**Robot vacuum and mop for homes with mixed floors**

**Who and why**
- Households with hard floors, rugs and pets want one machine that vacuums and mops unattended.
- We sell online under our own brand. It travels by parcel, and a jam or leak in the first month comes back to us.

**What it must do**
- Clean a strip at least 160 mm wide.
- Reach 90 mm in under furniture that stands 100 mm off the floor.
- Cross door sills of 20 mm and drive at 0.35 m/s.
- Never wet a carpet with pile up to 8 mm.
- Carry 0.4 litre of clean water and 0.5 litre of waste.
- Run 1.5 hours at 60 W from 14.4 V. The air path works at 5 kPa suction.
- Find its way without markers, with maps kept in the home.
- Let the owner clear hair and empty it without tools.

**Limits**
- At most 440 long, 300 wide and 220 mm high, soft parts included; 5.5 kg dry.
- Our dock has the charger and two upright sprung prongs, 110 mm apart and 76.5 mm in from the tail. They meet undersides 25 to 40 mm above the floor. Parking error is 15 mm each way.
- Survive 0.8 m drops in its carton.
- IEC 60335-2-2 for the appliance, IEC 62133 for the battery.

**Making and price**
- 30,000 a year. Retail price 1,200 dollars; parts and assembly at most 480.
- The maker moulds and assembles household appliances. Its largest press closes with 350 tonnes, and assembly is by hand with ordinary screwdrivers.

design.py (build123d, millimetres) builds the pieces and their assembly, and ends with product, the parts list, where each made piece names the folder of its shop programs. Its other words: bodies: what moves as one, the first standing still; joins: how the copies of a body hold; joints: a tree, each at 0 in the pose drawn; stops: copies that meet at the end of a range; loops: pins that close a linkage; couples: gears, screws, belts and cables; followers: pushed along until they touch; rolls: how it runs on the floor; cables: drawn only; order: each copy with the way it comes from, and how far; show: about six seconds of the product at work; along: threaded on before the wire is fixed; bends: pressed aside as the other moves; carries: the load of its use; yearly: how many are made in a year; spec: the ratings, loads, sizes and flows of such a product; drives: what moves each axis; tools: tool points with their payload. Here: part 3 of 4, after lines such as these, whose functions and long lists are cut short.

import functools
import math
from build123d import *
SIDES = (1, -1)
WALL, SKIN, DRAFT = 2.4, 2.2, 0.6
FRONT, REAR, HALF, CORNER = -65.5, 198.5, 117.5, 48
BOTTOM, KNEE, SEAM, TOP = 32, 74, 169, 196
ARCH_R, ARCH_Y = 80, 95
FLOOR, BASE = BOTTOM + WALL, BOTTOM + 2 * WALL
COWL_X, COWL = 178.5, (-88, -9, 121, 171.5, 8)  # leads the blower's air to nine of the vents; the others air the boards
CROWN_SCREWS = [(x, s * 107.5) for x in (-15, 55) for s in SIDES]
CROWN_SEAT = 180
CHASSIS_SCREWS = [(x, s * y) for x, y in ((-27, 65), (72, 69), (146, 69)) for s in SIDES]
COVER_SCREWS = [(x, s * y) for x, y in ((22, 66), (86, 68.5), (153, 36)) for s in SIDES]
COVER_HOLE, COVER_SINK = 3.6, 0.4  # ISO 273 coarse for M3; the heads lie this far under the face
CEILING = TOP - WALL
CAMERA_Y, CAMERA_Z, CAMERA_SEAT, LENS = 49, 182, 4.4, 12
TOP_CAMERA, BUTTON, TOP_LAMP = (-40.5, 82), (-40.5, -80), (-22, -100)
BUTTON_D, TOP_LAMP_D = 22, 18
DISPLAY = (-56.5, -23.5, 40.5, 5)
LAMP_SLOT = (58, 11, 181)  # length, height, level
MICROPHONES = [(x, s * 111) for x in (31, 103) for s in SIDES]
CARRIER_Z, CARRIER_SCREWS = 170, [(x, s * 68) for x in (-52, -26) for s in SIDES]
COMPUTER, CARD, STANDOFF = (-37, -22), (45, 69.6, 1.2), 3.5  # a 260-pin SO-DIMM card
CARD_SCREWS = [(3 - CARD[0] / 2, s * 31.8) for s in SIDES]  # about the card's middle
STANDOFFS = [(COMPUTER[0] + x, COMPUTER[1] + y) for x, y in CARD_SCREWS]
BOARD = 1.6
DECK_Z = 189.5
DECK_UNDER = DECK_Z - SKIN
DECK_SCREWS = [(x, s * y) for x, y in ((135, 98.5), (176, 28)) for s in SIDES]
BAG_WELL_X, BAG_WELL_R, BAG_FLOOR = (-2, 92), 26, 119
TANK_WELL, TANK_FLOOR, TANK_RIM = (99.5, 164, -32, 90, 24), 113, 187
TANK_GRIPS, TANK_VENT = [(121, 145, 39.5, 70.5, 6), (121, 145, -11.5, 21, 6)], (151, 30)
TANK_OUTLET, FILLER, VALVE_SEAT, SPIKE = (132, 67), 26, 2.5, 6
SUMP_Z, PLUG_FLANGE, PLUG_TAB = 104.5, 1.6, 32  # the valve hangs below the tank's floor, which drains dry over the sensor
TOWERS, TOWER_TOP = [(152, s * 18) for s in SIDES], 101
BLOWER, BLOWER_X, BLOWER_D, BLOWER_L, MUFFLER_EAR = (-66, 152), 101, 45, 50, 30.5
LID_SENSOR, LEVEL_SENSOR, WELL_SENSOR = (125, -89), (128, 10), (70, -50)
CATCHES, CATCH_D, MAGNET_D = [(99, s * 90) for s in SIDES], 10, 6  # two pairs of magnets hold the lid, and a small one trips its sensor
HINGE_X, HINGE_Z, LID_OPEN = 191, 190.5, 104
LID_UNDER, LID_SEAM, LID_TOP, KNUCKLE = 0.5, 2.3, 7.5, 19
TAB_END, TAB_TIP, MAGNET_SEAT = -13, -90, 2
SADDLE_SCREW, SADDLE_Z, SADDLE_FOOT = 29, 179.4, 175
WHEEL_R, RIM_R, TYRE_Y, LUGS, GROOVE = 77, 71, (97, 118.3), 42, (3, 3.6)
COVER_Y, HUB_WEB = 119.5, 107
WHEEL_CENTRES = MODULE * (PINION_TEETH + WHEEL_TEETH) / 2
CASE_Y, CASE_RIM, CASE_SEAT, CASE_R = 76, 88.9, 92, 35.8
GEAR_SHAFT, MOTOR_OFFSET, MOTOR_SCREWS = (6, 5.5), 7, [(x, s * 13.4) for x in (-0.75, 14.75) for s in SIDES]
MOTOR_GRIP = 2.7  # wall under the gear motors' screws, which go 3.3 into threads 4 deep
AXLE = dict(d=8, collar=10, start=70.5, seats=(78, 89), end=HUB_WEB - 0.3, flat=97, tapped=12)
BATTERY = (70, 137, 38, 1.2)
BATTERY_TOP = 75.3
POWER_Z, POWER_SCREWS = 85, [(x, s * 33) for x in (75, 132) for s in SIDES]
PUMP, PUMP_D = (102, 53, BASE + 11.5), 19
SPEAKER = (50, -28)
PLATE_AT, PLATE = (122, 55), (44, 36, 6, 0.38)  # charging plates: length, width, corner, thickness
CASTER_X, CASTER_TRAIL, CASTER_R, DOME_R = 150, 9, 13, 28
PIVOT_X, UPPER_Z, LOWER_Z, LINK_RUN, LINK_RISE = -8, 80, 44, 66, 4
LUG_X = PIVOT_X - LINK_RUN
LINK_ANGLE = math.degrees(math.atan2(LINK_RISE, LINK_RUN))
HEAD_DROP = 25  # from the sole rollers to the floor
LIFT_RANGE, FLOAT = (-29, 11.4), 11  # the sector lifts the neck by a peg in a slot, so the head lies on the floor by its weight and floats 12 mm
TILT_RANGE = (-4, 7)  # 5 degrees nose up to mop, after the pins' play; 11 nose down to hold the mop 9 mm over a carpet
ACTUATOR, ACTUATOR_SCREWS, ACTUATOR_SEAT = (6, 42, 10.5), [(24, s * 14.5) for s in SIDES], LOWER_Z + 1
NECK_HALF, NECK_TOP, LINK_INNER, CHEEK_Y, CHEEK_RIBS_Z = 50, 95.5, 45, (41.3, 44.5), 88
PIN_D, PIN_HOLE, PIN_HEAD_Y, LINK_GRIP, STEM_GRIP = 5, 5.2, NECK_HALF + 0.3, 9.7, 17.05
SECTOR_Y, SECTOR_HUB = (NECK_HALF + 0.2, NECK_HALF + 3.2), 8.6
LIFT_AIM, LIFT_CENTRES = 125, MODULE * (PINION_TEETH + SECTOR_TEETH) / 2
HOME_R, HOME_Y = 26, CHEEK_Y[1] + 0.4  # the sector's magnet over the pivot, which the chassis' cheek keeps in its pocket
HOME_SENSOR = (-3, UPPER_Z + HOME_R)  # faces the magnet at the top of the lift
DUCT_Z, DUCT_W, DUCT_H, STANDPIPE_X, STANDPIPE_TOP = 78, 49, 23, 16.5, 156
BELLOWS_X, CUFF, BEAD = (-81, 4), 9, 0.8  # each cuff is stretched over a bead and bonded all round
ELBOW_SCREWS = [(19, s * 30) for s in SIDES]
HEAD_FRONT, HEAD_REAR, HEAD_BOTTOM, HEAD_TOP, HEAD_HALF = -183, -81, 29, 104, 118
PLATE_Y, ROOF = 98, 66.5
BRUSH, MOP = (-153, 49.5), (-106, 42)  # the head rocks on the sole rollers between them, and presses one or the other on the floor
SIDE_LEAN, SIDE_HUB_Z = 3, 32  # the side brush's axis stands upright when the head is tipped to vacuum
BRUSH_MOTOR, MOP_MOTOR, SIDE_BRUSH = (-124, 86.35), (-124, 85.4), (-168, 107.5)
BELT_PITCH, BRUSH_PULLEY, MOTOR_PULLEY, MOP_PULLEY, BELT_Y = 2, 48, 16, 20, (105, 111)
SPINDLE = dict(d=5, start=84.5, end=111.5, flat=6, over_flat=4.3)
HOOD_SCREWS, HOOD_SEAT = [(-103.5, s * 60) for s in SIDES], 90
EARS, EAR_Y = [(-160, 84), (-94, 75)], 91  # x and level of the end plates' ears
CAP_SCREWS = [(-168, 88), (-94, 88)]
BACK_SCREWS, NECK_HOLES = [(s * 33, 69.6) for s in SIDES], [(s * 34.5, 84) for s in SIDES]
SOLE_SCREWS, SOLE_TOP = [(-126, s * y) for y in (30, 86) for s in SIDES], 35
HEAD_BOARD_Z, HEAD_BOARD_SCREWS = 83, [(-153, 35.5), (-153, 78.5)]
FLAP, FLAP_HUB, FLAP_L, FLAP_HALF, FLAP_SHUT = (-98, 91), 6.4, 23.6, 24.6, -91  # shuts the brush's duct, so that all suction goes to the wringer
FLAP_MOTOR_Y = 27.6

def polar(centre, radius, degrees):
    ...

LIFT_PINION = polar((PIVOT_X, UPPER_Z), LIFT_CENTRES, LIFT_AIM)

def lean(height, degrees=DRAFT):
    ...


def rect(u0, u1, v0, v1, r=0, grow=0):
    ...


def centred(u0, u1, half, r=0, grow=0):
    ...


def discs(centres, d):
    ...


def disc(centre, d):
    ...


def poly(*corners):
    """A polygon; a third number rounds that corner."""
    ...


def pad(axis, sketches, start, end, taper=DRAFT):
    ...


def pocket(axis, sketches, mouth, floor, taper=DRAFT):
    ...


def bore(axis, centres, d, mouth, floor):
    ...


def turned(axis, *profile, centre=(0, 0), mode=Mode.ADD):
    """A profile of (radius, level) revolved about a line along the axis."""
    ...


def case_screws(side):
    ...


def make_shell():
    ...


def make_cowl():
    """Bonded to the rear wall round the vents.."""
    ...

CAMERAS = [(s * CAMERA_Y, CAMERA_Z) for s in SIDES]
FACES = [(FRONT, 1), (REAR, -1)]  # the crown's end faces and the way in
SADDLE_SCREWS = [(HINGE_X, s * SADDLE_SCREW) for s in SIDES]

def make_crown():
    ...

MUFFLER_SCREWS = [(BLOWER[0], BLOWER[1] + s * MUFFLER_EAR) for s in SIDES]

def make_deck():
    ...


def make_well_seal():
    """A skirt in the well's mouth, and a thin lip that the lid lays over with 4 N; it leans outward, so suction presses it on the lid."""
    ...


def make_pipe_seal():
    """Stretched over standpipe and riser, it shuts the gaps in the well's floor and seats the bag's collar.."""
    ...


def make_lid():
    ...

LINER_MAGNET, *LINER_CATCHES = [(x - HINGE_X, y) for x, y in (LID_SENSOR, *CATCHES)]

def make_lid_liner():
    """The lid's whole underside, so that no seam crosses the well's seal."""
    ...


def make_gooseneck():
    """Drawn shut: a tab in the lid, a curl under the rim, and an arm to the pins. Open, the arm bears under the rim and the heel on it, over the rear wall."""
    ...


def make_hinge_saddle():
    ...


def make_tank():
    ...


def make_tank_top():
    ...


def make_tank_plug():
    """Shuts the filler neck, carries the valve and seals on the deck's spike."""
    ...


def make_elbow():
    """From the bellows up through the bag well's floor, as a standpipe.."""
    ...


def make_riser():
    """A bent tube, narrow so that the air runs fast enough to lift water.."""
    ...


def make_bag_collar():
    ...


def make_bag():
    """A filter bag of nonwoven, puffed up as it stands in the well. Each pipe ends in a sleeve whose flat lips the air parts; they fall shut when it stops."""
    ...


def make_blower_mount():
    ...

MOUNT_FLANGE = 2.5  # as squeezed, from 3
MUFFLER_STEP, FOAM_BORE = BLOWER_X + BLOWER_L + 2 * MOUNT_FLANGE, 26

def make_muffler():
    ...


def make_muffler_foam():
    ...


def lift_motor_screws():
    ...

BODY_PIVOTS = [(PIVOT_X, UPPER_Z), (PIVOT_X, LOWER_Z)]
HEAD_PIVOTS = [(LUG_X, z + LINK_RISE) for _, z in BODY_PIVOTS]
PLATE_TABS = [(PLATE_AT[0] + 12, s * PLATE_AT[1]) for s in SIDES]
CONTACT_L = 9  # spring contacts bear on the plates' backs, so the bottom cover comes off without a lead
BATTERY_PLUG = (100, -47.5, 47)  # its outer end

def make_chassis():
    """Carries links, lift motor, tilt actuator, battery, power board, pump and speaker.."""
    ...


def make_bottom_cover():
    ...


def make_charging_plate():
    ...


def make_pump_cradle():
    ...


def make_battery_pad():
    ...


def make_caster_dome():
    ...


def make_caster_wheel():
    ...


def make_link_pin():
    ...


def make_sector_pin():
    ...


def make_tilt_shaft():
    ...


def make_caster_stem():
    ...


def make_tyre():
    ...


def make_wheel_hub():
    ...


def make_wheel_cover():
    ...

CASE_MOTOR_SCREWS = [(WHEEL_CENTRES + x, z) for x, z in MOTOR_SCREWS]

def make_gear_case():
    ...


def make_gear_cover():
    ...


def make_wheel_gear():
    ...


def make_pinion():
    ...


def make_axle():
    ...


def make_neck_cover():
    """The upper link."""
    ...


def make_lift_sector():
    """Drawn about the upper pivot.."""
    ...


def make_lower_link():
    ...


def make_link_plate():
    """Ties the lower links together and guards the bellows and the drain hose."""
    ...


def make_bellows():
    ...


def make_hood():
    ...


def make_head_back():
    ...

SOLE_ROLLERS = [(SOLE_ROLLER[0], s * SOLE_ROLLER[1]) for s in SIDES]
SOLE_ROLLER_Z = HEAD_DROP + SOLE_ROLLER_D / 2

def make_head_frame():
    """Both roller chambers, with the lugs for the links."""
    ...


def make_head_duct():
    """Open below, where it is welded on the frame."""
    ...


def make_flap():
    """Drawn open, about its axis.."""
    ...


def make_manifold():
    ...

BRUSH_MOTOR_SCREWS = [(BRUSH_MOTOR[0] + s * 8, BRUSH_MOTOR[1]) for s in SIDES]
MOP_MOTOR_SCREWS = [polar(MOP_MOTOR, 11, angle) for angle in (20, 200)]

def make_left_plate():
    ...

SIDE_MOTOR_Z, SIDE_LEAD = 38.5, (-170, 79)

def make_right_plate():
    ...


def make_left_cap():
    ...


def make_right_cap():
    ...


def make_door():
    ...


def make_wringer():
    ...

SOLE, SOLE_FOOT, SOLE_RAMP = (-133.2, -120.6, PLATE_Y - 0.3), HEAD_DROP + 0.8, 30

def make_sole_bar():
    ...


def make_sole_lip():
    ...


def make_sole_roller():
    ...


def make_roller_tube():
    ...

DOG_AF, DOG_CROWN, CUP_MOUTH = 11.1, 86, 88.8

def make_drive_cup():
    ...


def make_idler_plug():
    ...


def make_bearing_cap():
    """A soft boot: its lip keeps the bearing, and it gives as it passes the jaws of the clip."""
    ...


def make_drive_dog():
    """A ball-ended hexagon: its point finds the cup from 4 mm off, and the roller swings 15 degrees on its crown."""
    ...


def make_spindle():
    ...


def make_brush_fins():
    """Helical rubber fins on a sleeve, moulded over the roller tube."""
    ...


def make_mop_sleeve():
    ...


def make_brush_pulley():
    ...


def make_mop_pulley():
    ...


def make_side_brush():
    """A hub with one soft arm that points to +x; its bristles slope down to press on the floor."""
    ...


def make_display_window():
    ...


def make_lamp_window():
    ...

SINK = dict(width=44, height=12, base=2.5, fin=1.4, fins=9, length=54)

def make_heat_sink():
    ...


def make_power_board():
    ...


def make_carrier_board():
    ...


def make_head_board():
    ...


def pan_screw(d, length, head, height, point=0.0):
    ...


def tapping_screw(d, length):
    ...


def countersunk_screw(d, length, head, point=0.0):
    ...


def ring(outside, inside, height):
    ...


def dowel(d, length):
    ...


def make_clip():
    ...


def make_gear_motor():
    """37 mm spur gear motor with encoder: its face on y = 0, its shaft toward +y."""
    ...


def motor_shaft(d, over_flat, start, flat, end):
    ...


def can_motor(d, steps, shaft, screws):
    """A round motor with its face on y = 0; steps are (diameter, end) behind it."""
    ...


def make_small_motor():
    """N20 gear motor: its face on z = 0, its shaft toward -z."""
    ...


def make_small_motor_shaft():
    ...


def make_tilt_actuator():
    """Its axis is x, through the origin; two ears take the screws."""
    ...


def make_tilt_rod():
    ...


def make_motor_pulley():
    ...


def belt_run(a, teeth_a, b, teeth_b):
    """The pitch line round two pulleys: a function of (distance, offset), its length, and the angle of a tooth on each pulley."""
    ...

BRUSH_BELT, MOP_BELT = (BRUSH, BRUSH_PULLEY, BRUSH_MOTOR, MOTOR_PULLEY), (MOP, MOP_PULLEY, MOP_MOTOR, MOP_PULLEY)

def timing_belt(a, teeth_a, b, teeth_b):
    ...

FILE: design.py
def make_blower():
    with BuildPart() as blower:
        r = BLOWER_D / 2
        turned("x", (12, 0), (r, 0, 1), (r, BLOWER_L, 1), (0, BLOWER_L), (0, 2), (3, 2), (7, 8), (12, 8))
        pocket("x", disc((0, 0), 25) - disc((0, 0), 14), BLOWER_L, BLOWER_L - 8, 0)
        pocket("x", discs([polar((0, 0), 9.6, 60 * k) for k in range(6)], 4.6), 0, BLOWER_L, 0)
    return blower.part


def make_pump():
    with BuildPart() as pump:
        turned("x", (0, -24), (8, -24), (8, -12), (PUMP_D / 2, -12), (PUMP_D / 2, 18, 1), (0, 18))
        pad("x", discs([(0, -4.5), (0, 4.5)], 3.2), 18, 24, 0)
    return pump.part


def make_battery():
    """Eight 18650 cells and their protection board in a sleeve."""
    start, end, half, _ = BATTERY
    with BuildPart() as battery:
        pad("x", rect(-half + 0.5, half - 0.5, FLOOR, BATTERY_TOP - 2, 9), start, end, 0)
        x, y, z = BATTERY_PLUG
        pad("y", rect(x - 6.5, x + 6.5, z - 3.5, z + 3.5, 0.5), 1 - half, y, 0)  # its socket, drawn with the latched plug in it
    return battery.part


def make_camera():
    """Its board lies behind z = 0, its lens toward +z."""
    with BuildPart() as camera:
        pad("z", rect(-7, 7, -7, 7, 1), 0, -2.5, 0)
        turned("z", (0, 0), (LENS / 2, 0), (LENS / 2, 2.8, 0.4), (4, 2.8), (3.6, 2.2), (2.4, 2.8), (0, 3.1))
    return camera.part


def block(length, width, height, r=1):
    with BuildPart() as part:
        pad("z", rect(-length / 2, length / 2, -width / 2, width / 2, r), 0, height, 0)
    return part.part


def stemmed(d, stem, depth, hollow=0):
    """A flush panel part: a face 1 thick on z = 0, with its body behind."""
    with BuildPart() as part:
        turned("z", (0, 1), (d / 2, 1), (d / 2, 0), (stem / 2, 0), (stem / 2, -depth), (0, -depth))
        if hollow:
            bore("z", [(0, 0)], hollow, 1, 0.3)
    return part.part


def make_computer():
    """The card hangs below z = 0; its edge seats 0.5 short of the socket's pegs."""
    length, width, thickness = CARD
    under = -STANDOFF - thickness
    with BuildPart() as module:
        pad("z", centred(-length / 2, length / 2, width / 2, 1), -STANDOFF, under, 0)
        pad("z", [centred(length / 2 - 4, length / 2 + 4, width / 2 + 3)] + [rect(2, length / 2, s * width / 2, s * (width / 2 + 3)) for s in SIDES], 0, -5.2, 0)  # its socket
        pad("z", rect(-12, 12, -14, 14), under, -7, 0)
        bore("z", CARD_SCREWS, 2.75, -STANDOFF, under)
    return module.part


def make_standoff():
    with BuildPart() as post:
        turned("z", (1.25, 1.4), (1.75, 1.4), (1.75, 0), (2.55, 0), (2.55, -STANDOFF), (1.25, -STANDOFF))
    return post.part


def make_fan():
    with BuildPart() as fan:
        pad("z", rect(-15, 15, -15, 15, 2) - disc((0, 0), 28), 0, -7, 0)
        pad("z", disc((0, 0), 14), -0.5, -7, 0)
        pad("z", [rect(6, 14.5, -0.8, 0.8).moved(Rot(0, 0, 45 + 90 * k)) for k in range(4)], -5.8, -7, 0)
        pad("z", [poly((6, -1), (13.4, 0), (12.6, 4.6), (6, 1.5)).moved(Rot(0, 0, 360 * k / 7)) for k in range(7)], -2, -4, 0)
    return fan.part


def make_tank_valve():
    with BuildPart() as valve:
        turned("z", (3.6, 0), (4.6, 0), (5, 0.4), (5, 7), (2.9, 7), (2.9, 6), (3.6, 5.3))
    return valve.part


def make_valve_poppet():
    """As the spike holds it, 1.2 off its seat; its spring shuts it when the tank is lifted."""
    with BuildPart() as poppet:
        turned("z", (0, SPIKE - VALVE_SEAT), (1.3, SPIKE - VALVE_SEAT), (1.3, 8.2), (4, 8.2), (4, 9.2), (0, 9.2))
        pad("z", disc((0, 0), 7.2) & (centred(-4, 4, 0.4) + centred(-0.4, 0.4, 4)), SPIKE - VALVE_SEAT + 0.2, 5, 0)  # guide ribs
    return poppet.part


def make_speaker():
    with BuildPart() as speaker:
        turned("z", (0, 1.6), (12, 0.6), (12, 0), (14, 0), (14, 2.4), (8, 3.4), (8, 5), (0, 5))
    return speaker.part


def toward(point, way, x_dir=None):
    """Places a part with its +z along way."""
    return Plane(point, x_dir=x_dir, z_dir=way).location


def axial(centre, side=1, angle=0, y=0):
    """Places a part that is drawn along +y: on the right side, or turned over for the left."""
    return Pos(centre[0], y, centre[1]) * Rot(0, -angle, 0) * Rot(90 - 90 * side, 0, 0)


UP, DOWN, BACK, FORE, RIGHT, LEFT = (0, 0, 1), (0, 0, -1), (1, 0, 0), (-1, 0, 0), (0, 1, 0), (0, -1, 0)

# Sockets of the three boards, as (x, y).
POWER_SOCKETS = {"battery": (105.96, -55), "dock": (126, -56), "home": (92.5, -57.5), "tilt": (80, -57.5), "lift": (73.5, -45), "left wheel": (73.5, -14), "speaker": (73.5, 0),
                 "right wheel": (73.5, 14), "head": (73.5, 49), "crown": (102.75, 57), "pump": (121, 57), "level": (134.5, 12), "well": (134.5, 0), "blower": (134.5, -16), "lid": (134.5, -44)}
# The carrier's lie on its underside, and are plugged after it is screwed in
CARRIER_SOCKETS = {"link": (-13, 50.75), "fan": (-15, -70), "front right": (-43, 84), "rear right": (-27, 84), "top": (-39, 63), "front left": (-43, -84), "rear left": (-27, -84),
                   "display": (-39, 49), "lamp strip": (-25, 58), "right microphones": (-17, 76), "button": (-50, -75), "top lamp": (-39, -70), "left microphones": (-28, -75)}
HEAD_SOCKETS = {"harness": (-148, 57), "brush": (-163, 42), "mop": (-163, 52), "side brush": (-163, 72), "flap": (-163, 62)}

if __name__ == "__main__":
    screw, long_screw, small_screw = tapping_screw(2.9, 9.5), tapping_screw(2.9, 13), tapping_screw(2.2, 9.5)
    wheels = [axial((0, WHEEL_R), s) for s in SIDES]
    wheel_motors = [w * Pos(WHEEL_CENTRES, CASE_Y, 0) for w in wheels]
    lift_motor = axial(LIFT_PINION, 1, LIFT_AIM, CHEEK_Y[0])
    lid = Pos(HINGE_X, 0, HINGE_Z) * Rot(0, LID_OPEN, 0)
    lower = Pos(PIVOT_X, 0, LOWER_Z) * Rot(0, LINK_ANGLE, 0)
    caster = Pos(CASTER_X, 0, 0)
    brush_phase, brush_motor_phase = belt_run(*BRUSH_BELT)[2:]
    mop_phase, mop_motor_phase = belt_run(*MOP_BELT)[2:]
    rolls = [axial(BRUSH, -1, brush_phase), axial(MOP, 1, mop_phase)]
    on_y = lambda y, x=0, z=0: toward((x, y, z), RIGHT)
    axle_seats = [w * on_y(y) for w in wheels for y in (AXLE["seats"][0] - 7, AXLE["seats"][1])]
    spindle_seats = [r * on_y(y) for r in rolls for y in (91, 98)]
    caster_seats = [caster * Pos(0, 0, BOTTOM + z) for z in (0, 7)]
    pivots = [(PIVOT_X, -1, UPPER_Z)] + [(x, s, z) for x, z in HEAD_PIVOTS for s in SIDES]
    clips = [toward((x, s * (PIN_HEAD_Y - LINK_GRIP - 0.03), z), (0, -s, 0), UP if x == LUG_X else BACK) for x, s, z in pivots + [(PIVOT_X, 1, UPPER_Z)]]
    flap_motor = toward((FLAP[0], FLAP_MOTOR_Y, FLAP[1]), RIGHT, FORE)
    side_axis = Pos(*SIDE_BRUSH, SIDE_HUB_Z) * Rot(0, SIDE_LEAN, 0) * Pos(0, 0, -SIDE_HUB_Z)
    camera_places = [toward((x + way * CAMERA_SEAT, y, z), (-way, 0, lean(1)), RIGHT) for x, way in FACES for y, z in CAMERAS] + [Pos(*TOP_CAMERA, CEILING - 3.6)]
    gear_motor, gear_shaft, pinion, clip = make_gear_motor(), motor_shaft(*GEAR_SHAFT, -5.9, 3.5, 12.5), make_pinion(), make_clip()
    small_inner, small_outer, magnet = ring(6.9, 5, 5), ring(11, 7.3, 5), ring(CATCH_D, 0, 3)
    copies = lambda places, piece: [place * piece for place in places]
    assembly = Compound(children=[
        Location() * make_shell(),  # Shell-1
        Location() * make_cowl(),  # Cowl-1
        Location() * make_crown(),  # Crown-1
        *copies([toward((*p, CROWN_SEAT - WALL), DOWN) for p in CROWN_SCREWS], screw),  # Crown screw
        *copies(camera_places, make_camera()),  # Camera
        toward((FRONT + 1.2, 0, LAMP_SLOT[2]), FORE, RIGHT) * make_lamp_window(),  # Lamp window-1
        toward((FRONT + 1.2, 0, LAMP_SLOT[2]), BACK, RIGHT) * block(46, 6, 3),  # Lamp strip-1
        Pos(*TOP_LAMP, TOP - 1) * stemmed(TOP_LAMP_D, TOP_LAMP_D - 6, 7),  # Top lamp-1
        Pos(0, 0, TOP - 1) * make_display_window(),  # Display window-1
        Pos(sum(DISPLAY[:2]) / 2, 0, CEILING - 3.5) * block(30, 78, 3.5),  # Display-1
        Pos(*BUTTON, TOP - 1) * stemmed(BUTTON_D, BUTTON_D - 6, 14, 18.6),  # Button ring-1
        Pos(*BUTTON, TOP - 0.7) * ring(18.5, 0, 0.9),  # Button cap-1
        *copies([Pos(*p, CEILING - 2.7) for p in MICROPHONES], ring(6, 0, 2.7)),  # Microphone
        Pos(0, 0, CARRIER_Z - BOARD) * make_carrier_board(),  # Carrier board-1
        *copies([toward((*p, CARRIER_Z - BOARD), DOWN) for p in CARRIER_SCREWS], screw),  # Carrier screw
        Pos(*COMPUTER, CARRIER_Z - BOARD) * make_computer(),  # Computer-1
        *copies([Pos(*p, CARRIER_Z - BOARD) for p in STANDOFFS], make_standoff()),  # Standoff
        *copies([toward((*p, CARRIER_Z - BOARD - STANDOFF - CARD[2]), DOWN) for p in STANDOFFS], pan_screw(2.5, 5, 5, 2.1)),  # Computer screw
        toward((*COMPUTER, CARRIER_Z - BOARD - 7), DOWN, RIGHT) * make_heat_sink(),  # Heat sink-1
        Pos(COMPUTER[0], COMPUTER[1] - 12, CARRIER_Z - BOARD - 7 - SINK["height"]) * make_fan(),  # Fan-1
        lid * make_lid(),  # Lid-1
        lid * make_lid_liner(),  # Lid liner-1
        lid * make_gooseneck(),  # Gooseneck-1
        *copies([toward((HINGE_X, s * (KNUCKLE - 6), HINGE_Z), (0, s, 0)) for s in SIDES], dowel(3, 10)),  # Hinge pin
        lid * Pos(*LINER_MAGNET, MAGNET_SEAT) * ring(MAGNET_D, 0, 3),  # Sensor magnet-1
        *copies([lid * Pos(*p, MAGNET_SEAT) for p in LINER_CATCHES] + [Pos(*p, DECK_UNDER - 2) for p in CATCHES], magnet),  # Catch magnet
        Location() * make_hinge_saddle(),  # Hinge saddle-1
        *copies([toward((*p, SADDLE_FOOT), DOWN) for p in SADDLE_SCREWS], long_screw),  # Saddle screw
        Location() * make_deck(),  # Deck-1
        *copies([Pos(*p, DECK_Z) for p in DECK_SCREWS], countersunk_screw(3, 10, 6, 2.4)),  # Deck screw
        Location() * make_well_seal(),  # Well seal-1
        Pos(*LID_SENSOR, DECK_UNDER - 2.5) * block(8, 10, 2.5),  # Lid sensor-1
        Pos(*LEVEL_SENSOR, TANK_FLOOR - SKIN - 3) * block(16, 22, 3, 2),  # Level sensor-1
        Pos(*WELL_SENSOR, BAG_FLOOR - SKIN - 3) * block(16, 22, 3, 2),  # Well sensor-1
        *copies([Pos(BLOWER_X, *BLOWER), Pos(MUFFLER_STEP, *BLOWER) * Rot(0, 0, 180)], make_blower_mount()),  # Blower mount
        Pos(BLOWER_X + MOUNT_FLANGE, *BLOWER) * make_blower(),  # Blower-1
        Location() * make_muffler(),  # Muffler-1
        *copies([toward((x, *BLOWER), BACK) for x in (MUFFLER_STEP + 1, COWL_X - 10)], make_muffler_foam()),  # Muffler foam
        *copies([toward((BLOWER_X + WALL, *p), BACK) for p in MUFFLER_SCREWS], screw),  # Muffler screw
        Location() * make_elbow(),  # Elbow-1
        Location() * make_riser(),  # Riser-1
        *copies([Pos(*p, DUCT_Z + WALL) for p in ELBOW_SCREWS], screw),  # Elbow screw
        Location() * make_pipe_seal(),  # Pipe seal-1
        Location() * make_bag(),  # Bag-1
        Location() * make_bag_collar(),  # Bag collar-1
        Location() * make_tank(),  # Tank-1
        Location() * make_tank_top(),  # Tank top-1
        Pos(*TANK_VENT, TANK_RIM - 0.3) * ring(9, 0, 0.3),  # Tank vent-1
        Pos(*TANK_OUTLET, SUMP_Z) * make_tank_plug(),  # Tank plug-1
        Pos(*TANK_OUTLET, SUMP_Z + VALVE_SEAT) * make_tank_valve(),  # Tank valve-1
        Pos(*TANK_OUTLET, SUMP_Z + VALVE_SEAT) * make_valve_poppet(),  # Valve poppet-1
        Location() * make_chassis(),  # Chassis-1
        *copies([toward((*p, FLOOR), DOWN) for p in CHASSIS_SCREWS], screw),  # Chassis screw
        *copies([toward((*p, TOWER_TOP - WALL), DOWN) for p in TOWERS], screw),  # Tower screw
        *copies([toward((*p, FLOOR), DOWN) for p in COVER_SCREWS], ring(4, 3, -4)),  # Insert
        *copies([Pos(*p, FLOOR) for p in PLATE_TABS], ring(4, 2.1, CONTACT_L)),  # Dock contact
        *copies([Pos(*p, BOTTOM + PLATE[3]) for p in PLATE_TABS], dowel(2, 7)),  # Dock plunger
        Location() * make_battery(),  # Battery-1
        Pos(sum(BATTERY[:2]) / 2, 8, BATTERY_TOP - 3) * make_battery_pad(),  # Battery pad-1
        Pos(0, 0, POWER_Z) * make_power_board(),  # Power board-1
        *copies([Pos(*p, POWER_Z + BOARD) for p in POWER_SCREWS], screw),  # Power screw
        Pos(*PUMP) * Rot(0, 0, 180) * make_pump(),  # Pump-1
        Pos(*PUMP) * make_pump_cradle(),  # Pump cradle-1
        Pos(*SPEAKER, BASE) * make_speaker(),  # Speaker-1
        Location() * make_bottom_cover(),  # Bottom cover-1
        *copies([toward((*p, BOTTOM + COVER_SINK), DOWN) for p in COVER_SCREWS], countersunk_screw(3, 8, 6.3)),  # Cover screw
        *copies([Pos(PLATE_AT[0], s * PLATE_AT[1], BOTTOM) for s in SIDES], make_charging_plate()),  # Charging plate
        *copies(caster_seats, small_inner),  # Caster bearing inner
        *copies(caster_seats, small_outer),  # Caster bearing outer
        caster * Pos(0, 0, BOTTOM + 5) * ring(7, 5.1, 2),  # Caster spacer-1
        caster * make_caster_dome(),  # Caster dome-1
        caster * toward((0, 0, BOTTOM - 5), DOWN) * make_caster_stem(),  # Caster stem-1
        caster * Pos(0, 0, BOTTOM - 5 + STEM_GRIP + 0.03) * clip,  # Caster clip-1
        caster * Pos(CASTER_TRAIL, 0, CASTER_R) * make_caster_wheel(),  # Caster wheel-1
        caster * on_y(-10, CASTER_TRAIL, CASTER_R) * dowel(3, 20),  # Caster pin-1
        *copies(wheels, make_gear_case()),  # Gear case
        *copies(wheels, make_gear_cover()),  # Gear cover
        *copies(wheel_motors, gear_motor),  # Wheel motor
        *copies(wheel_motors, gear_shaft),  # Wheel motor shaft
        *copies([w * on_y(CASE_Y + MOTOR_GRIP, *p) for w in wheels for p in CASE_MOTOR_SCREWS], pan_screw(3, 6, 5.6, 2.4)),  # Wheel motor screw
        *copies(wheel_motors + [lift_motor], pinion),  # Pinion
        *copies(wheels, make_wheel_gear()),  # Wheel gear
        *copies(wheels, make_axle()),  # Axle
        *copies(axle_seats, ring(12.5, 8, 7)),  # Axle bearing inner
        *copies(axle_seats, ring(22, 13, 7)),  # Axle bearing outer
        *copies([toward((x, s * (ARCH_Y + lean(z - WHEEL_R + 2.7, DRAFT)), z), (0, s, 0)) for s in SIDES for x, z in case_screws(s)], long_screw),  # Module screw
        *copies(wheels, make_wheel_hub()),  # Wheel hub
        *copies(wheels, make_tyre()),  # Tyre
        *copies([w * on_y(HUB_WEB + WALL) for w in wheels], ring(9, 4.3, 0.8)),  # Axle washer
        *copies([w * on_y(HUB_WEB + WALL + 0.8) for w in wheels], pan_screw(4, 10, 8, 3.1)),  # Axle screw
        *copies(wheels, make_wheel_cover()),  # Wheel cover
        lift_motor * gear_motor,  # Lift motor-1
        lift_motor * gear_shaft,  # Lift motor shaft-1
        *copies([on_y(CHEEK_Y[0] + MOTOR_GRIP, *p) for p in lift_motor_screws()], pan_screw(3, 6, 5.6, 2.4)),  # Lift motor screw
        Location() * make_neck_cover(),  # Neck cover-1
        Pos(PIVOT_X, 0, UPPER_Z) * make_lift_sector(),  # Lift sector-1
        on_y(SECTOR_Y[1] + 0.3, *BODY_PIVOTS[0]) * make_sector_pin(),  # Sector pin-1
        on_y(HOME_Y, PIVOT_X, UPPER_Z + HOME_R) * ring(MAGNET_D, 0, 3),  # Home magnet-1
        toward((HOME_SENSOR[0], CHEEK_Y[0], HOME_SENSOR[1]), LEFT, BACK) * block(10, 8, 2.5),  # Home sensor-1
        Pos(0, 0, LOWER_Z) * make_tilt_actuator(),  # Tilt actuator-1
        Pos(0, 0, LOWER_Z) * make_tilt_rod(),  # Tilt rod-1
        *copies([Pos(*p, ACTUATOR_SEAT + 2) for p in ACTUATOR_SCREWS], screw),  # Actuator screw
        on_y(PIN_HEAD_Y, *BODY_PIVOTS[1]) * make_tilt_shaft(),  # Tilt shaft-1
        toward((PIVOT_X, -PIN_HEAD_Y - 0.03, LOWER_Z), LEFT, BACK) * clip,  # Tilt clip-1
        *copies([lower, lower * Rot(180, 0, 0)], make_lower_link()),  # Lower link
        lower * make_link_plate(),  # Link plate-1
        *copies([toward((x, s * PIN_HEAD_Y, z), (0, s, 0)) for x, s, z in pivots], make_link_pin()),  # Link pin
        *copies(clips, clip),  # Link clip
        Location() * make_bellows(),  # Bellows-1
        Location() * make_head_frame(),  # Head frame-1
        Location() * make_head_duct(),  # Head duct-1
        Pos(FLAP[0], 0, FLAP[1]) * make_flap(),  # Flap-1
        on_y(-FLAP_HALF - 3.5, *FLAP) * dowel(3, 10),  # Flap pin-1
        flap_motor * make_small_motor(),  # Flap motor-1
        flap_motor * make_small_motor_shaft(),  # Flap motor shaft-1
        Location() * make_manifold(),  # Manifold-1
        Location() * make_hood(),  # Hood-1
        *copies([toward((*p, HOOD_SEAT - WALL), DOWN) for p in HOOD_SCREWS], screw),  # Hood screw
        Location() * make_head_back(),  # Head back-1
        *copies([toward((HEAD_REAR, *p), BACK) for p in BACK_SCREWS], screw),  # Back screw
        Location() * make_right_plate(),  # Right plate-1
        Location() * make_left_plate(),  # Left plate-1
        *copies([Pos(x, s * EAR_Y, level + WALL) for s in SIDES for x, level in EARS], screw),  # Ear screw
        Location() * make_right_cap(),  # Right cap-1
        Location() * make_left_cap(),  # Left cap-1
        *copies([toward((x, s * PLATE_Y, z), (0, -s, 0)) for s in SIDES for x, z in CAP_SCREWS], screw),  # Cap screw
        Location() * make_door(),  # Door-1
        Location() * make_wringer(),  # Wringer-1
        Pos(0, 0, HEAD_BOARD_Z) * make_head_board(),  # Head board-1

        *copies([Pos(*p, HEAD_BOARD_Z + BOARD) for p in HEAD_BOARD_SCREWS], tapping_screw(2.2, 6.5)),  # Head board screw
        Location() * make_sole_bar(),  # Sole bar-1
        toward((SOLE[0] - 0.05, 0, HEAD_DROP + 0.5), FORE, LEFT) * make_sole_lip(),  # Sole lip-1
        *copies([Pos(*p, SOLE_ROLLER_Z) for p in SOLE_ROLLERS], make_sole_roller()),  # Sole roller
        *copies([on_y(y - 8, x, SOLE_ROLLER_Z) for x, y in SOLE_ROLLERS], dowel(2.5, 16)),  # Sole pin
        *copies([toward((*p, SOLE_TOP - 3), DOWN) for p in SOLE_SCREWS], small_screw),  # Sole screw
        *copies(rolls, make_roller_tube()),  # Roller tube
        *copies(rolls, make_drive_cup()),  # Drive cup
        *copies(rolls, make_idler_plug()),  # Idler plug
        *copies([r * on_y(-97.2) for r in rolls], dowel(5, 16)),  # Idler pin
        *copies([r * on_y(-96.5) for r in rolls], small_inner),  # Idler bearing inner
        *copies([r * on_y(-96.5) for r in rolls], small_outer),  # Idler bearing outer
        *copies(rolls, make_bearing_cap()),  # Bearing cap
        *copies(rolls, make_drive_dog()),  # Drive dog
        *copies(rolls, make_spindle()),  # Spindle
        *copies(spindle_seats, small_inner),  # Spindle bearing inner
        *copies(spindle_seats, small_outer),  # Spindle bearing outer
        rolls[0] * make_brush_fins(),  # Brush fins-1
        rolls[0] * make_brush_pulley(),  # Brush pulley-1
        rolls[1] * make_mop_sleeve(),  # Mop sleeve-1
        *copies([rolls[1], axial(MOP_MOTOR, 1, mop_motor_phase, sum(BELT_Y)) * Rot(0, 0, 180)], make_mop_pulley()),  # Mop pulley
        axial(BRUSH_MOTOR, -1, 0, -PLATE_Y) * can_motor(27.7, [(27.7, -52), (26.5, -57)], 2.3, [(8, 0), (-8, 0)]),  # Brush motor-1
        axial(BRUSH_MOTOR, -1, 0, -PLATE_Y) * motor_shaft(2.3, 0, -5.9, 2, 14),  # Brush motor shaft-1
        axial(BRUSH_MOTOR, -1, brush_motor_phase) * make_motor_pulley(),  # Motor pulley-1
        Pos(0, -BELT_Y[1], 0) * timing_belt(*BRUSH_BELT),  # Brush belt-1
        axial(MOP_MOTOR, 1, 20, PLATE_Y) * can_motor(28, [(28, -27), (27.7, -60), (26.5, -65)], 5, [(11, 0), (-11, 0)]),  # Mop motor-1
        axial(MOP_MOTOR, 1, mop_motor_phase, PLATE_Y) * motor_shaft(5, SPINDLE["over_flat"], -5.9, 5.5, 14.5),  # Mop motor shaft-1
        Pos(0, BELT_Y[0], 0) * timing_belt(*MOP_BELT),  # Mop belt-1
        *copies([toward((x, s * (PLATE_Y + WALL), z), (0, s, 0)) for s, screws in ((1, MOP_MOTOR_SCREWS), (-1, BRUSH_MOTOR_SCREWS)) for x, z in screws], pan_screw(2.5, 5, 5, 2.1)),  # Roller motor screw
        side_axis * Pos(0, 0, SIDE_MOTOR_Z) * make_small_motor(),  # Side motor-1
        side_axis * Pos(0, 0, SIDE_MOTOR_Z) * make_small_motor_shaft(),  # Side motor shaft-1
        side_axis * make_side_brush(),  # Side brush-1
    ])


# ---------------------------------------------------------------- product

WHITE, BLACK, SMOKE, GREY, ORANGE = "#dedcd6 plastic", "#2b2b2d plastic", "#0b0b0e plastic", "#6d6e70 plastic", "#e8621a plastic"
MADE = [
    ("PC-ABS", WHITE, "Shell, Lid, Lid liner, Bottom cover, Link plate, Head frame, Head duct, Manifold, Hood, Head back, Right plate, Left plate, Right cap, Left cap, Door, Elbow, Flap"),
    ("PC-ABS", BLACK, "Crown, Deck, Muffler, Cowl, Sole bar"),
    ("ABS", WHITE, "Wheel cover"),
    ("ABS", BLACK, "Roller tube, Drive cup, Idler plug"),
    ("PA6-GF30", WHITE, "Chassis, Neck cover, Lower link, Gooseneck"),
    ("PA6-GF30", BLACK, "Gear case, Gear cover, Hinge saddle"),
    ("PA6", WHITE, "Wheel hub, Caster dome"),
    ("acetal (POM)", "#f2f0e6 plastic", "Wheel gear, Lift sector, Brush pulley, Mop pulley"),
    ("acetal (POM)", ORANGE, "Wringer, Drive dog"),
    ("acetal (POM)", BLACK, "Caster wheel"),
    ("PA6", GREY, "Sole roller"),
    ("PP", "#48484a plastic", "Bag collar"),
    ("PC", SMOKE, "Display window"),
    ("PC", "#222226 plastic", "Lamp window"),
    ("copolyester", "clear", "Tank, Tank top"),
    ("TPU", "black rubber", "Tyre, Side brush, Bellows"),
    ("TPE", "black rubber", "Brush fins, Bearing cap"),
    ("rubber EPDM", "black rubber", "Well seal, Sole lip, Pump cradle"),
    ("silicone", "black rubber", "Pipe seal"),
    ("silicone", "#d5d5d2 plastic", "Tank plug, Blower mount"),
    ("foam", "#3a3a3a plastic", "Muffler foam, Battery pad"),
    ("felt", "#a9adb0 plastic", "Mop sleeve"),
    ("sintered steel", "steel", "Pinion"),
    ("free-cutting steel 11SMnPb30", "steel", "Axle"),
    ("stainless steel 303", "steel", "Spindle"),
    ("stainless steel 304", "steel", "Link pin, Sector pin, Tilt shaft, Caster stem, Riser"),
    ("brass C260", "nickel", "Charging plate"),
    ("aluminium 6063-T6", "aluminium", "Heat sink"),
    ("FR4", "#1c6b3a plastic", "Power board, Carrier board, Head board"),
]
# Machine screws have a locking patch; bearings are sealed, and those in the head are stainless, as are its pins.
STANDARD = {
    "TAPPING 2.9x9.5": "Crown screw, Carrier screw, Muffler screw, Chassis screw, Elbow screw, Tower screw, Power screw, Actuator screw, Hood screw, Back screw, Ear screw, Cap screw",
    "TAPPING 2.9x13": "Module screw, Saddle screw", "TAPPING 2.2x9.5": "Sole screw", "TAPPING 2.2x6.5": "Head board screw",
    "INSERT M3x4": "Insert", "ISO7045 M3x6": "Wheel motor screw, Lift motor screw",
    "ISO7045 M2.5x5": "Roller motor screw, Computer screw", "ISO7045 M4x10": "Axle screw", "ISO7089 M4": "Axle washer", "DIN6799 4": "Link clip, Tilt clip, Caster clip",
    "ISO2338 2.5x16": "Sole pin", "MAGNET 6x3": "Sensor magnet, Home magnet", "MAGNET 10x3": "Catch magnet",
    "BEARING 608": "Axle bearing inner, Axle bearing outer",
    "BEARING 685": "Caster bearing inner, Caster bearing outer, Idler bearing inner, Idler bearing outer, Spindle bearing inner, Spindle bearing outer",
}


def unit(name, grams, finish, material="steel", **more):
    return {"bought": name, "grams": grams, "finish": finish, "material": material, **more}


def tapped(d, pitch, holes, depth):
    return [{"male": False, "d": d, "pitch": pitch, "from": [x, 0, z], "to": [x, -depth, z]} for x, z in holes]


def motor(piece, name, grams, shaft_grams, threads=()):
    return {piece: unit(name, grams, "zinc steel", threads=list(threads)), f"{piece} shaft": unit(name, shaft_grams, "steel")}


BUTTON_UNIT = "push button 22 mm, momentary, with lit ring, 5 V"
TILT_UNIT = "linear actuator with self-locking lead screw and potentiometer, 12 mm stroke, 12 V, 50 N, 10 mm/s"
VALVE_UNIT = "spring-closed poppet valve, cartridge 10 x 7"
CONTACT_UNIT = "spring contact with knurled barrel 4 x 9, 3 A, 1 N at 1.5 mm"
PIECES = {
    **{name: {"folder": name.lower().replace(" ", "_"), "material": material, "finish": finish} for material, finish, names in MADE for name in names.split(", ")},
    **{name: {"bought": size} for size, names in STANDARD.items() for name in names.split(", ")},
    **motor("Wheel motor", "gear motor 37 mm, 30:1, 12 V, 200 rpm, 0.18 N m, encoder, short shaft", 165, 5, tapped(3, 0.5, MOTOR_SCREWS, 4)),
    **motor("Lift motor", "gear motor 37 mm, 170:1, 12 V, 35 rpm, 0.7 N m, encoder, short shaft", 175, 5, tapped(3, 0.5, MOTOR_SCREWS, 4)),
    **motor("Brush motor", "brushed DC motor 28 x 57 with thermal cut-out, 14.4 V, 4500 rpm, 0.022 N m", 120, 0.65, tapped(2.5, 0.45, [(8, 0), (-8, 0)], 3.6)),
    **motor("Mop motor", "gear motor 28 mm, planetary 27:1, 5 mm shaft, thermal cut-out, 12 V, 220 rpm, 0.2 N m", 150, 3, tapped(2.5, 0.45, [(11, 0), (-11, 0)], 3.6)),
    **motor("Side motor", "gear motor 12 x 10, shut gearbox, 12 V, 200 rpm, 0.015 N m", 9, 0.7),
    **motor("Flap motor", "gear motor 12 x 10, shut gearbox, 12 V, 60 rpm, 0.05 N m", 9, 0.7),
    "Tilt actuator": unit(TILT_UNIT, 20, BLACK, "PA6-GF30"),
    "Tilt rod": unit(TILT_UNIT, 3, "aluminium", "aluminium"),
    "Standoff": unit("solder standoff M2.5 x 3.5", 0.45, "nickel", threads=[{"male": False, "d": 2.5, "pitch": 0.45, "from": [0, 0, -STANDOFF], "to": [0, 0, 1.4]}]),
    "Deck screw": unit("countersunk screw for plastics 3 x 10, cross recess", 0.5, "blackened steel", threads=[{"male": True, "d": 3, "pitch": -1.3, "from": [0, 0, -1.5], "to": [0, 0, -10]}]),
    "Cover screw": unit("countersunk machine screw M3 x 8, cross recess", 0.54, "blackened steel", threads=[{"male": True, "d": 3, "pitch": 0.5, "from": [0, 0, -1.65], "to": [0, 0, -8]}]),
    # The knurls that hold these pins in plastic aren't drawn
    "Hinge pin": unit("knurled pin 3 x 10, knurl 5 long", 0.55, "steel", "stainless steel 304"),
    "Flap pin": unit("knurled pin 3 x 10, knurl 5 long", 0.55, "steel", "stainless steel 304"),
    "Caster pin": unit("knurled pin 3 x 20, knurl 3 long", 1.1, "steel", "stainless steel 304"),
    "Idler pin": unit("knurled pin 5 m6 x 16, knurl 6 long", 2.4, "steel", "stainless steel 304"),
    "Caster spacer": unit("bearing spacer 5.1 x 7 x 2", 0.3, "steel"),
    "Tank valve": unit(VALVE_UNIT, 0.5, WHITE, "acetal (POM)"),
    "Valve poppet": unit(VALVE_UNIT, 0.1, WHITE, "acetal (POM)"),
    "Tank vent": unit("self-adhesive vent membrane 9 mm, on polyester, passes air and stops water", 0.05, WHITE, "PET"),
    "Dock contact": unit(CONTACT_UNIT, 0.7, "brass", "brass"),
    "Dock plunger": unit(CONTACT_UNIT, 0.15, "brass", "brass"),
    "Motor pulley": unit("timing pulley GT2, 16 teeth, 6 mm belt, bore 2.3", 1.9, "aluminium", "aluminium"),
    "Brush belt": unit("timing belt round-tooth 2 mm, 6 wide, endless, 160 long, 80 teeth", 1.2, "black rubber", "rubber", flexible=True),
    "Mop belt": unit("timing belt round-tooth 2 mm, 6 wide, endless, 134 long, 67 teeth", 1, "black rubber", "rubber", flexible=True),
    "Blower": unit("brushless vacuum blower 45 mm with driver and tacho, 14.4 V 35 W", 120, "aluminium", "aluminium"),
    "Pump": unit("diaphragm metering pump with anti-siphon valve, 12 V 1.5 W", 35, GREY, "PP"),
    "Battery": unit("lithium-ion battery pack 4S2P 14.4 V 6.7 Ah with protection board and thermistor", 410, "#2a62b8 plastic", "PVC"),
    "Computer": unit("computer module with graphics processor, 69.6 x 45, in its socket, 5 V 7 W", 30, "#17502c plastic", "FR4"),
    "Fan": unit("axial fan 30 x 30 x 7, 5 V 0.6 W", 6, BLACK, "PBT-GF30"),
    "Camera": unit("colour and infrared camera module, 12 mm lens, MIPI CSI-2 on a 15-way flat lead, 3.3 V", 3, SMOKE, "PC"),
    "Lamp strip": unit("infrared LED strip 850 nm, 5 V 0.5 W", 2, BLACK, "FR4"),
    "Top lamp": unit("infrared LED 850 nm with 18 mm cover lens, 5 V 0.3 W", 2, "#222226 plastic", "PC"),
    "Display": unit("colour display module 3 inch bar, 3.3 V", 14, SMOKE, "glass"),
    "Button ring": unit(BUTTON_UNIT, 5, "#eef0ff plastic", "PC"),
    "Button cap": unit(BUTTON_UNIT, 0.4, BLACK, "PC"),
    "Microphone": unit("microphone capsule 6 x 2.7, 3.3 V", 0.3, BLACK, "aluminium"),
    "Speaker": unit("sealed loudspeaker 28 mm, 8 ohm, 1 W", 6, "zinc steel"),
    "Lid sensor": unit("Hall sensor module, 3.3 V", 0.5, BLACK, "FR4"),
    "Home sensor": unit("Hall sensor module, 3.3 V", 0.5, BLACK, "FR4"),
    "Level sensor": unit("capacitive water sensor, 3.3 V", 2, BLACK, "FR4"),
    "Well sensor": unit("capacitive water sensor, 3.3 V", 2, BLACK, "FR4"),
    "Bag": unit("HEPA filter bag with absorbent and two self-closing inlets, 0.6 litre", 25, "#f7f7f7 plastic", "fabric"),
}
PIECES["Axle"]["threads"] = [{"male": False, "d": 4, "pitch": 0.7, "from": [0, AXLE["end"], 0], "to": [0, AXLE["end"] - AXLE["tapped"] + 2, 0]}]


def some(names, *numbers):
    return [f"{name}-{n}" for name in names.split(", ") for n in numbers or (1,)]


def first(names, count):
    return some(names, *range(1, count + 1))


def wheel_body(n):
    return some("Axle, Wheel gear, Wheel hub, Tyre, Axle washer, Axle screw, Wheel cover", n) + some("Axle bearing inner", 2 * n - 1, 2 * n)


def roll_body(n):
    return some("Roller tube, Drive cup, Idler plug, Idler pin, Idler bearing inner, Drive dog, Spindle", n) + some("Spindle bearing inner", 2 * n - 1, 2 * n)


BODIES = {
    "body": ["Shell-1"],
    "right wheel": wheel_body(1), "left wheel": wheel_body(2),
    "right rotor": some("Wheel motor shaft, Pinion", 1), "left rotor": some("Wheel motor shaft, Pinion", 2),
    "lift rotor": ["Lift motor shaft-1", "Pinion-3"],
    "sector": some("Lift sector, Home magnet"),
    "neck": some("Neck cover, Bellows"),  # the bellows' cuffs stay on elbow and head duct, and its folds bend
    "tilt": ["Tilt rod-1"],
    "lower links": first("Lower link", 2) + some("Link plate, Tilt shaft, Tilt clip"),
    "head": some("Head frame, Head duct, Manifold, Hood, Head back, Right plate, Left plate, Right cap, Left cap, Door, Wringer, Head board, Sole bar, Sole lip, "
                 "Brush motor, Mop motor, Side motor, Flap motor, Brush belt, Mop belt") + first("Sole pin, Hood screw, Back screw, Head board screw, Idler bearing outer, Bearing cap", 2)
            + first("Ear screw, Cap screw, Sole screw, Spindle bearing outer, Roller motor screw", 4) + some("Link pin, Link clip", 2, 3, 4, 5),
    "brush": roll_body(1) + some("Brush fins, Brush pulley"), "brush rotor": some("Brush motor shaft, Motor pulley"),
    "mop": roll_body(2) + some("Mop sleeve, Mop pulley"), "mop rotor": ["Mop motor shaft-1", "Mop pulley-2"],
    "side brush": some("Side brush, Side motor shaft"), "flap": some("Flap, Flap pin, Flap motor shaft"),
    "right sole roller": ["Sole roller-1"], "left sole roller": ["Sole roller-2"],
    "caster": some("Caster dome, Caster stem, Caster spacer, Caster clip, Caster pin") + first("Caster bearing inner", 2), "caster wheel": ["Caster wheel-1"],
    "lid": some("Lid, Lid liner, Gooseneck, Sensor magnet") + first("Hinge pin, Catch magnet", 2),
}


def joined(kind, host, guests):
    return [[guest, host, kind] for guest in guests]


JOINS = (
    joined("glue", "Crown-1", first("Camera", 5) + first("Microphone", 4) + some("Lamp window, Top lamp, Display window, Display, Button ring"))
    + joined("glue", "Deck-1", some("Well seal, Lid sensor, Level sensor, Well sensor") + some("Catch magnet", 3, 4))
    + joined("glue", "Lid liner-1", some("Sensor magnet, Gooseneck") + first("Catch magnet", 2))
    + joined("glue", "Chassis-1", some("Speaker, Battery pad, Home sensor")) + joined("glue", "Bottom cover-1", first("Charging plate", 2))
    + joined("weld", "Head frame-1", some("Head duct, Manifold")) + [["Flap pin-1", "Flap-1", "press"], ["Flap motor shaft-1", "Flap-1", "glue"]]
    + joined("glue", "Cowl-1", ["Shell-1", "Muffler foam-2"]) + joined("solder", "Carrier board-1", first("Standoff", 2))
    + joined("press", "Gooseneck-1", first("Hinge pin", 2)) + joined("press", "Caster dome-1", some("Caster stem, Caster pin"))
    + joined("press", "Chassis-1", first("Insert", 6))  # pressed in hot
    + joined("press", "Chassis-1", first("Dock contact", 2)) + joined("press", "Elbow-1", some("Pipe seal, Bag"))
    + [["Computer-1", "Carrier board-1", "solder"],  # only its socket is soldered, and the module plugs into it
       ["Riser-1", "Elbow-1", "glue"], ["Flap motor-1", "Head duct-1", "glue"], ["Home magnet-1", "Lift sector-1", "press"],
       ["Lamp strip-1", "Lamp window-1", "glue"], ["Heat sink-1", "Computer-1", "glue"], ["Fan-1", "Heat sink-1", "glue"],
       ["Lid liner-1", "Lid-1", "weld"], ["Gooseneck-1", "Lid-1", "glue"], ["Tank top-1", "Tank-1", "weld"], ["Tank vent-1", "Tank top-1", "glue"],
       ["Tank plug-1", "Tank-1", "press"], ["Tank valve-1", "Tank plug-1", "press"], ["Tank-1", "Deck-1", "rests"],
       ["Bag-1", "Bag collar-1", "weld"], ["Pump-1", "Pump cradle-1", "press"], ["Pump cradle-1", "Chassis-1", "glue"],
       ["Bellows-1", "Neck cover-1", "press"], ["Door-1", "Left plate-1", "snap"], ["Sole lip-1", "Sole bar-1", "glue"], ["Brush fins-1", "Roller tube-1", "overmould"], ["Mop sleeve-1", "Roller tube-2", "glue"],
       ["Brush pulley-1", "Spindle-1", "press"], ["Mop pulley-1", "Spindle-2", "press"], ["Mop pulley-2", "Mop motor shaft-1", "press"],
       ["Motor pulley-1", "Brush motor shaft-1", "press"], ["Side brush-1", "Side motor shaft-1", "press"], ["Pinion-3", "Lift motor shaft-1", "glue"]]
    + [[f"{a}-{n}", f"{b}-{n}", kind] for n in (1, 2) for a, b, kind in (
        ("Tyre", "Wheel hub", "overmould"), ("Wheel cover", "Wheel hub", "snap"), ("Wheel gear", "Axle", "press"), ("Pinion", "Wheel motor shaft", "glue"),
        ("Gear cover", "Gear case", "press"), ("Drive cup", "Roller tube", "glue"), ("Idler plug", "Roller tube", "glue"), ("Idler pin", "Idler plug", "press"),
        ("Drive dog", "Spindle", "press"), ("Idler bearing outer", "Bearing cap", "press"))]
)


def hinge(name, on, at, axis=RIGHT, moves=None, **more):
    return {"name": name, "type": "hinge", "on": on, "moves": moves or name, "at": list(at), "axis": list(axis), **more}


def on_axis(centre, y=0):
    return centre[0], y, centre[1]


SIDE_AXIS = [round(c, 5) for c in on_axis(polar((0, 0), 1, 90 - SIDE_LEAN))]
JOINTS = [
    hinge("right wheel", "body", (0, 107, WHEEL_R)), hinge("left wheel", "body", (0, -107, WHEEL_R)),
    hinge("right rotor", "body", (WHEEL_CENTRES, CASE_Y, WHEEL_R)), hinge("left rotor", "body", (WHEEL_CENTRES, -CASE_Y, WHEEL_R)),
    hinge("lift", "body", on_axis(BODY_PIVOTS[0]), moves="sector", range=list(LIFT_RANGE), after={"tilt": 0}),  # the tilt actuator locks itself, and stands while the head lifts
    hinge("lift rotor", "body", on_axis(LIFT_PINION, CHEEK_Y[0])),
    hinge("float", "sector", on_axis(BODY_PIVOTS[0]), moves="neck", range=[0, FLOAT]),
    {"name": "tilt", "type": "slide", "on": "body", "moves": "tilt", "at": list(on_axis(BODY_PIVOTS[1])), "axis": list(BACK), "range": list(TILT_RANGE)},
    hinge("lower links", "tilt", on_axis(BODY_PIVOTS[1])), hinge("head", "neck", on_axis(HEAD_PIVOTS[0])),
    hinge("brush", "head", on_axis(BRUSH)), hinge("brush rotor", "head", on_axis(BRUSH_MOTOR, -PLATE_Y)),
    hinge("mop", "head", on_axis(MOP)), hinge("mop rotor", "head", on_axis(MOP_MOTOR, PLATE_Y)),
    hinge("side brush", "head", (*SIDE_BRUSH, SIDE_HUB_Z), SIDE_AXIS), hinge("flap", "head", on_axis(FLAP), range=[FLAP_SHUT, 0]),
    hinge("right sole roller", "head", (*SOLE_ROLLERS[0], SOLE_ROLLER_Z)), hinge("left sole roller", "head", (*SOLE_ROLLERS[1], SOLE_ROLLER_Z)),
    hinge("caster", "body", (CASTER_X, 0, BOTTOM), UP), hinge("caster wheel", "caster", (CASTER_X + CASTER_TRAIL, 0, CASTER_R)),
    hinge("lid", "body", (HINGE_X, 0, HINGE_Z), range=[-LID_OPEN, 0], holds_by="hand"),  # it leans past centre when open, and magnets hold it shut
]


def put(copies, way=None, travel=30, **more):
    step = {"put": [copies] if isinstance(copies, str) else copies, **more}
    return {**step, "from": list(way), "travel": travel} if way else step


def group(name, *steps):
    return {"group": name, "steps": list(steps)}


def bearing(name, n):
    return [f"{name} inner-{n}", f"{name} outer-{n}"]


def wheel_module(n, out, inward):
    return [
        group(f"gear cover {n}", put(f"Gear cover-{n}"), put(bearing("Axle bearing", 2 * n), inward)),
        group(f"axle {n}", put(f"Axle-{n}"), put(f"Wheel gear-{n}", out, 40)),
        group(f"wheel module {n}", put(f"Gear case-{n}"), put(some("Wheel motor, Wheel motor shaft", n), inward), put(some("Wheel motor screw", *range(4 * n - 3, 4 * n + 1)), out),
              put(f"Pinion-{n}", out), put(bearing("Axle bearing", 2 * n - 1), out), put(f"@axle {n}", out), put(f"@gear cover {n}", out)),
        group(f"wheel {n}", put(f"Wheel hub-{n}"), put(f"Tyre-{n}", out)),
    ]


def roller(n, cover, driven, idle):
    return [
        group(f"bearing cap {n}", put(f"Bearing cap-{n}"), put(bearing("Idler bearing", n), driven)),
        group(f"roller {n}", put(f"Roller tube-{n}"), put(cover, idle, 200), put(f"Drive cup-{n}", driven), put(f"Idler plug-{n}", idle),
              put(f"Idler pin-{n}", idle), put(f"@bearing cap {n}", idle)),
        group(f"spindle {n}", put(f"Spindle-{n}"), put(f"Drive dog-{n}", idle)),
    ]


def end_unit(side, n, drive, screws, out, inward, *more):
    return group(f"{side} end", put(f"{side} plate-1"), put(bearing("Spindle bearing", 2 * n - 1), inward), put(bearing("Spindle bearing", 2 * n), out),
                 put(f"@spindle {n}", inward, 40), put(some(f"{drive} motor, {drive} motor shaft"), inward), put(some("Roller motor screw", *screws), out),
                 *more, put(f"{side} cap-1", out), put(some("Cap screw", *screws), inward))


LID_OUT, LID_IN = [(s * round(math.sin(math.radians(LID_OPEN)), 4), 0, s * round(math.cos(math.radians(LID_OPEN)), 4)) for s in SIDES]
ROLL_SWING = 15  # the brush roll swings down out of its clip, and then slides off the dog
ROLL_OFF = [round(c, 2) for c in (0, *polar((0, 0), 12, -ROLL_SWING))]
ORDER = [
    *wheel_module(1, RIGHT, LEFT), *wheel_module(2, LEFT, RIGHT),
    group("liner", put("Lid liner-1"), put(["Sensor magnet-1"] + first("Catch magnet", 2), LID_OUT)),
    group("lid", put("Lid-1"), put("Gooseneck-1", LID_IN), put("@liner", LID_IN), put("Hinge pin-1", RIGHT), put("Hinge pin-2", LEFT)),
    group("carrier", put("Carrier board-1"), put(first("Standoff", 2), DOWN), put("Computer-1", DOWN), put(first("Computer screw", 2), DOWN), put("Heat sink-1", DOWN), put("Fan-1", DOWN)),
    # the crown is built upside down, and its leads are plugged last, on the carrier's open face
    group("crown", put("Crown-1"), put("@lid", path=[[-16, 0, 0], [0, 0, 30]]), put("Hinge saddle-1", DOWN), put(first("Saddle screw", 2), DOWN),
          put(first("Camera", 2), path=[[6, 0, 0], [0, 0, -30]]), put(some("Camera", 3, 4), path=[[-3.25, 0, 0], [0, 0, -30]]), put("Camera-5", DOWN),
          put("Lamp window-1", FORE), put("Lamp strip-1", path=[[4, 0, 0], [0, 0, -30]]),
          put(some("Display window, Top lamp"), UP), put(some("Button ring, Button cap"), UP), put(["Display-1"] + first("Microphone", 4), DOWN),
          put("@carrier", DOWN), put(first("Carrier screw", 4), DOWN)),
    group("blower", put("Blower-1"), put("Blower mount-1", FORE), put("Blower mount-2", BACK)),
    group("muffler", put("Muffler-1"), put("Muffler foam-1", FORE, 80), put("@blower", FORE, 70)),
    group("cowl", put("Cowl-1"), put("Muffler foam-2", FORE)),
    group("deck", put("Deck-1"), put("Well seal-1", UP), put(some("Lid sensor, Level sensor, Well sensor") + some("Catch magnet", 3, 4), DOWN, 90),
          put("@muffler", BACK, 100), put(first("Muffler screw", 2), BACK, 100)),
    group("neck", put("Neck cover-1"), put("Bellows-1", DOWN)), group("sector", put("Lift sector-1"), put("Home magnet-1", LEFT)),
    group("lower links", put("Link plate-1"), put("Lower link-1", RIGHT), put("Lower link-2", LEFT)),
    group("pump", put("Pump cradle-1"), put("Pump-1", FORE, 50)), group("elbow", put("Elbow-1"), put("Riser-1", DOWN, 100)),
    group("chassis", put("Chassis-1"), put(first("Insert", 6), DOWN), *[put(some("Dock contact, Dock plunger", n), UP) for n in (1, 2)], put("Battery pad-1", DOWN, 50),
          put("Speaker-1", UP), put("@pump", UP, 80), put("Home sensor-1", LEFT), put(some("Tilt actuator, Tilt rod"), UP, 60), put(first("Actuator screw", 2), UP, 60),
          put("@lower links", FORE, 60), put("Tilt shaft-1", RIGHT, 110), put("Tilt clip-1", FORE, 12),
          put("@neck", FORE, 60), put("@sector", RIGHT), put("Sector pin-1", RIGHT), put("Link pin-1", LEFT), put(some("Link clip", 1, 6), FORE, 12),
          put(some("Lift motor, Lift motor shaft"), LEFT, 100), put(first("Lift motor screw", 4), RIGHT), put("Pinion-3", RIGHT),
          put("@elbow", path=[[CUFF + 0.5, 0, 0], [0, 0, 80]]), put(first("Elbow screw", 2), UP, 80), put("Power board-1", UP), put(first("Power screw", 4), UP)),
    group("caster", put("Caster dome-1"), put("Caster stem-1", DOWN, 45), put("Caster wheel-1", DOWN), put("Caster pin-1", RIGHT, 45)),
    group("bottom cover", put("Bottom cover-1"), put(first("Charging plate", 2), DOWN), put(bearing("Caster bearing", 1), DOWN), put("Caster spacer-1", UP), put(bearing("Caster bearing", 2), UP),
          put("@caster", DOWN), put("Caster clip-1", FORE, 12)),
    *roller(1, "Brush fins-1", LEFT, RIGHT), *roller(2, "Mop sleeve-1", RIGHT, LEFT),
    end_unit("Right", 2, "Mop", (1, 2), RIGHT, LEFT, put("Mop pulley-1", RIGHT), put("Mop belt-1", RIGHT), put("Mop pulley-2", RIGHT), put(some("Side motor, Side motor shaft"), RIGHT)),
    end_unit("Left", 1, "Brush", (3, 4), LEFT, RIGHT, put("Brush pulley-1", LEFT), put("Motor pulley-1", LEFT), put("Brush belt-1", LEFT)),
    *[group(f"sole roller {n}", put(f"Sole roller-{n}"), put(f"Sole pin-{n}", RIGHT)) for n in (1, 2)],
    group("sole", put("Sole bar-1"), put("Sole lip-1", FORE), put("@sole roller 1", UP), put("@sole roller 2", UP)),
    group("duct", put("Head duct-1"), put("Flap-1", DOWN), put("Flap pin-1", LEFT), put(some("Flap motor, Flap motor shaft"), RIGHT)),
    group("head", put("Head frame-1"), put("Manifold-1", DOWN, 50), put("@duct", UP), put("Head board-1", UP), put(first("Head board screw", 2), UP),
          put("@Right end", RIGHT, 80), put("@Left end", LEFT, 70), put(first("Ear screw", 4), UP), put("Head back-1", BACK, 40), put(first("Back screw", 2), BACK),
          put("@roller 1", path=[ROLL_OFF, [0, 0, -60]], turn={"at": list(on_axis(BRUSH, -DOG_CROWN)), "axis": list(FORE), "angle": ROLL_SWING}),
          put("@sole", DOWN), put(first("Sole screw", 4), DOWN), put("Side brush-1", [-c for c in SIDE_AXIS])),
    group("tank top", put("Tank top-1"), put("Tank vent-1", DOWN)), group("tank plug", put("Tank plug-1"), put(some("Tank valve, Valve poppet"), UP)),
    group("tank", put("Tank-1"), put("@tank top", UP), put("@tank plug", DOWN)),
    group("bag", put("Bag-1"), put("Bag collar-1", FORE, 50)),
    put("Shell-1"), put("@cowl", FORE, 40),
    put("@wheel module 1", path=[[0, -16, 0], [0, 0, 150]]), put(some("Module screw", 1, 2, 3), RIGHT, 40),
    put("@wheel module 2", path=[[0, 16, 0], [0, 0, 150]]), put(some("Module screw", 4, 5, 6), LEFT, 40),
    put("@crown", UP, 50), put(first("Crown screw", 4), DOWN, 150), put("@chassis", DOWN, 130), put(first("Chassis screw", 6), DOWN),
    put("@head", FORE, 40),
    put("Link pin-2", RIGHT, 80), put("Link pin-3", LEFT, 80), put(some("Link clip", 2, 3), DOWN, 70),
    put("Link pin-4", RIGHT, 80), put("Link pin-5", LEFT, 80), put(some("Link clip", 4, 5), DOWN),
    # harness and hoses are joined now, while the head has no hood and the power board is reached through the crown's opening
    put("Hood-1", UP, 70), put(first("Hood screw", 2), DOWN, 80),
    put("@deck", UP, 110), put(first("Deck screw", 4), UP), put(first("Tower screw", 2), DOWN, 90), put("Pipe seal-1", UP, 90),
    put("Battery-1", DOWN, 50), put("@bottom cover", DOWN), put(first("Cover screw", 6), DOWN),
    *[step for n, out in ((1, RIGHT), (2, LEFT)) for step in (put(f"@wheel {n}", out, 40), put(f"Axle washer-{n}", out), put(f"Axle screw-{n}", out), put(f"Wheel cover-{n}", out))],
    put("Wringer-1", LEFT, 230), put("@roller 2", LEFT, 230), put("Door-1", LEFT), put("@tank", UP, 90), put("@bag", UP, 90),
]


def cable(d, finish, body, leaves, arrives, *points):
    """A run through points (x, y, z); a body's name after a point passes the run on to that body."""
    spots = [Vector(*point[:3]) for point in points]
    spans = [(b - a).normalized() for a, b in zip(spots, spots[1:])]
    ways = [Vector(*leaves), *[a + b for a, b in zip(spans, spans[1:])], Vector(*arrives)]
    through = []
    for point, spot, way in zip(points, spots, ways):
        body = point[3] if len(point) > 3 else body
        through.append([body, [round(c, 2) for c in spot], [round(c, 3) for c in way.normalized()]])
    return {"d": d, "finish": finish, "through": through}


def pair(d, finishes, across, body, leaves, arrives, *points):
    """Feed and return side by side; across is the way in which they lie apart at the start."""
    middle, side = cable(d, None, body, leaves, arrives, *points)["through"], Vector(*across)
    cores = [{"d": d, "finish": finish, "through": []} for finish in finishes]
    for body, spot, way in middle:
        side = (side - Vector(*way) * side.dot(Vector(*way))).normalized()
        for core, s in zip(cores, SIDES):
            core["through"].append([body, [round(c, 2) for c in Vector(*spot) + side * s * (d / 2 + 0.05)], way])
    return cores
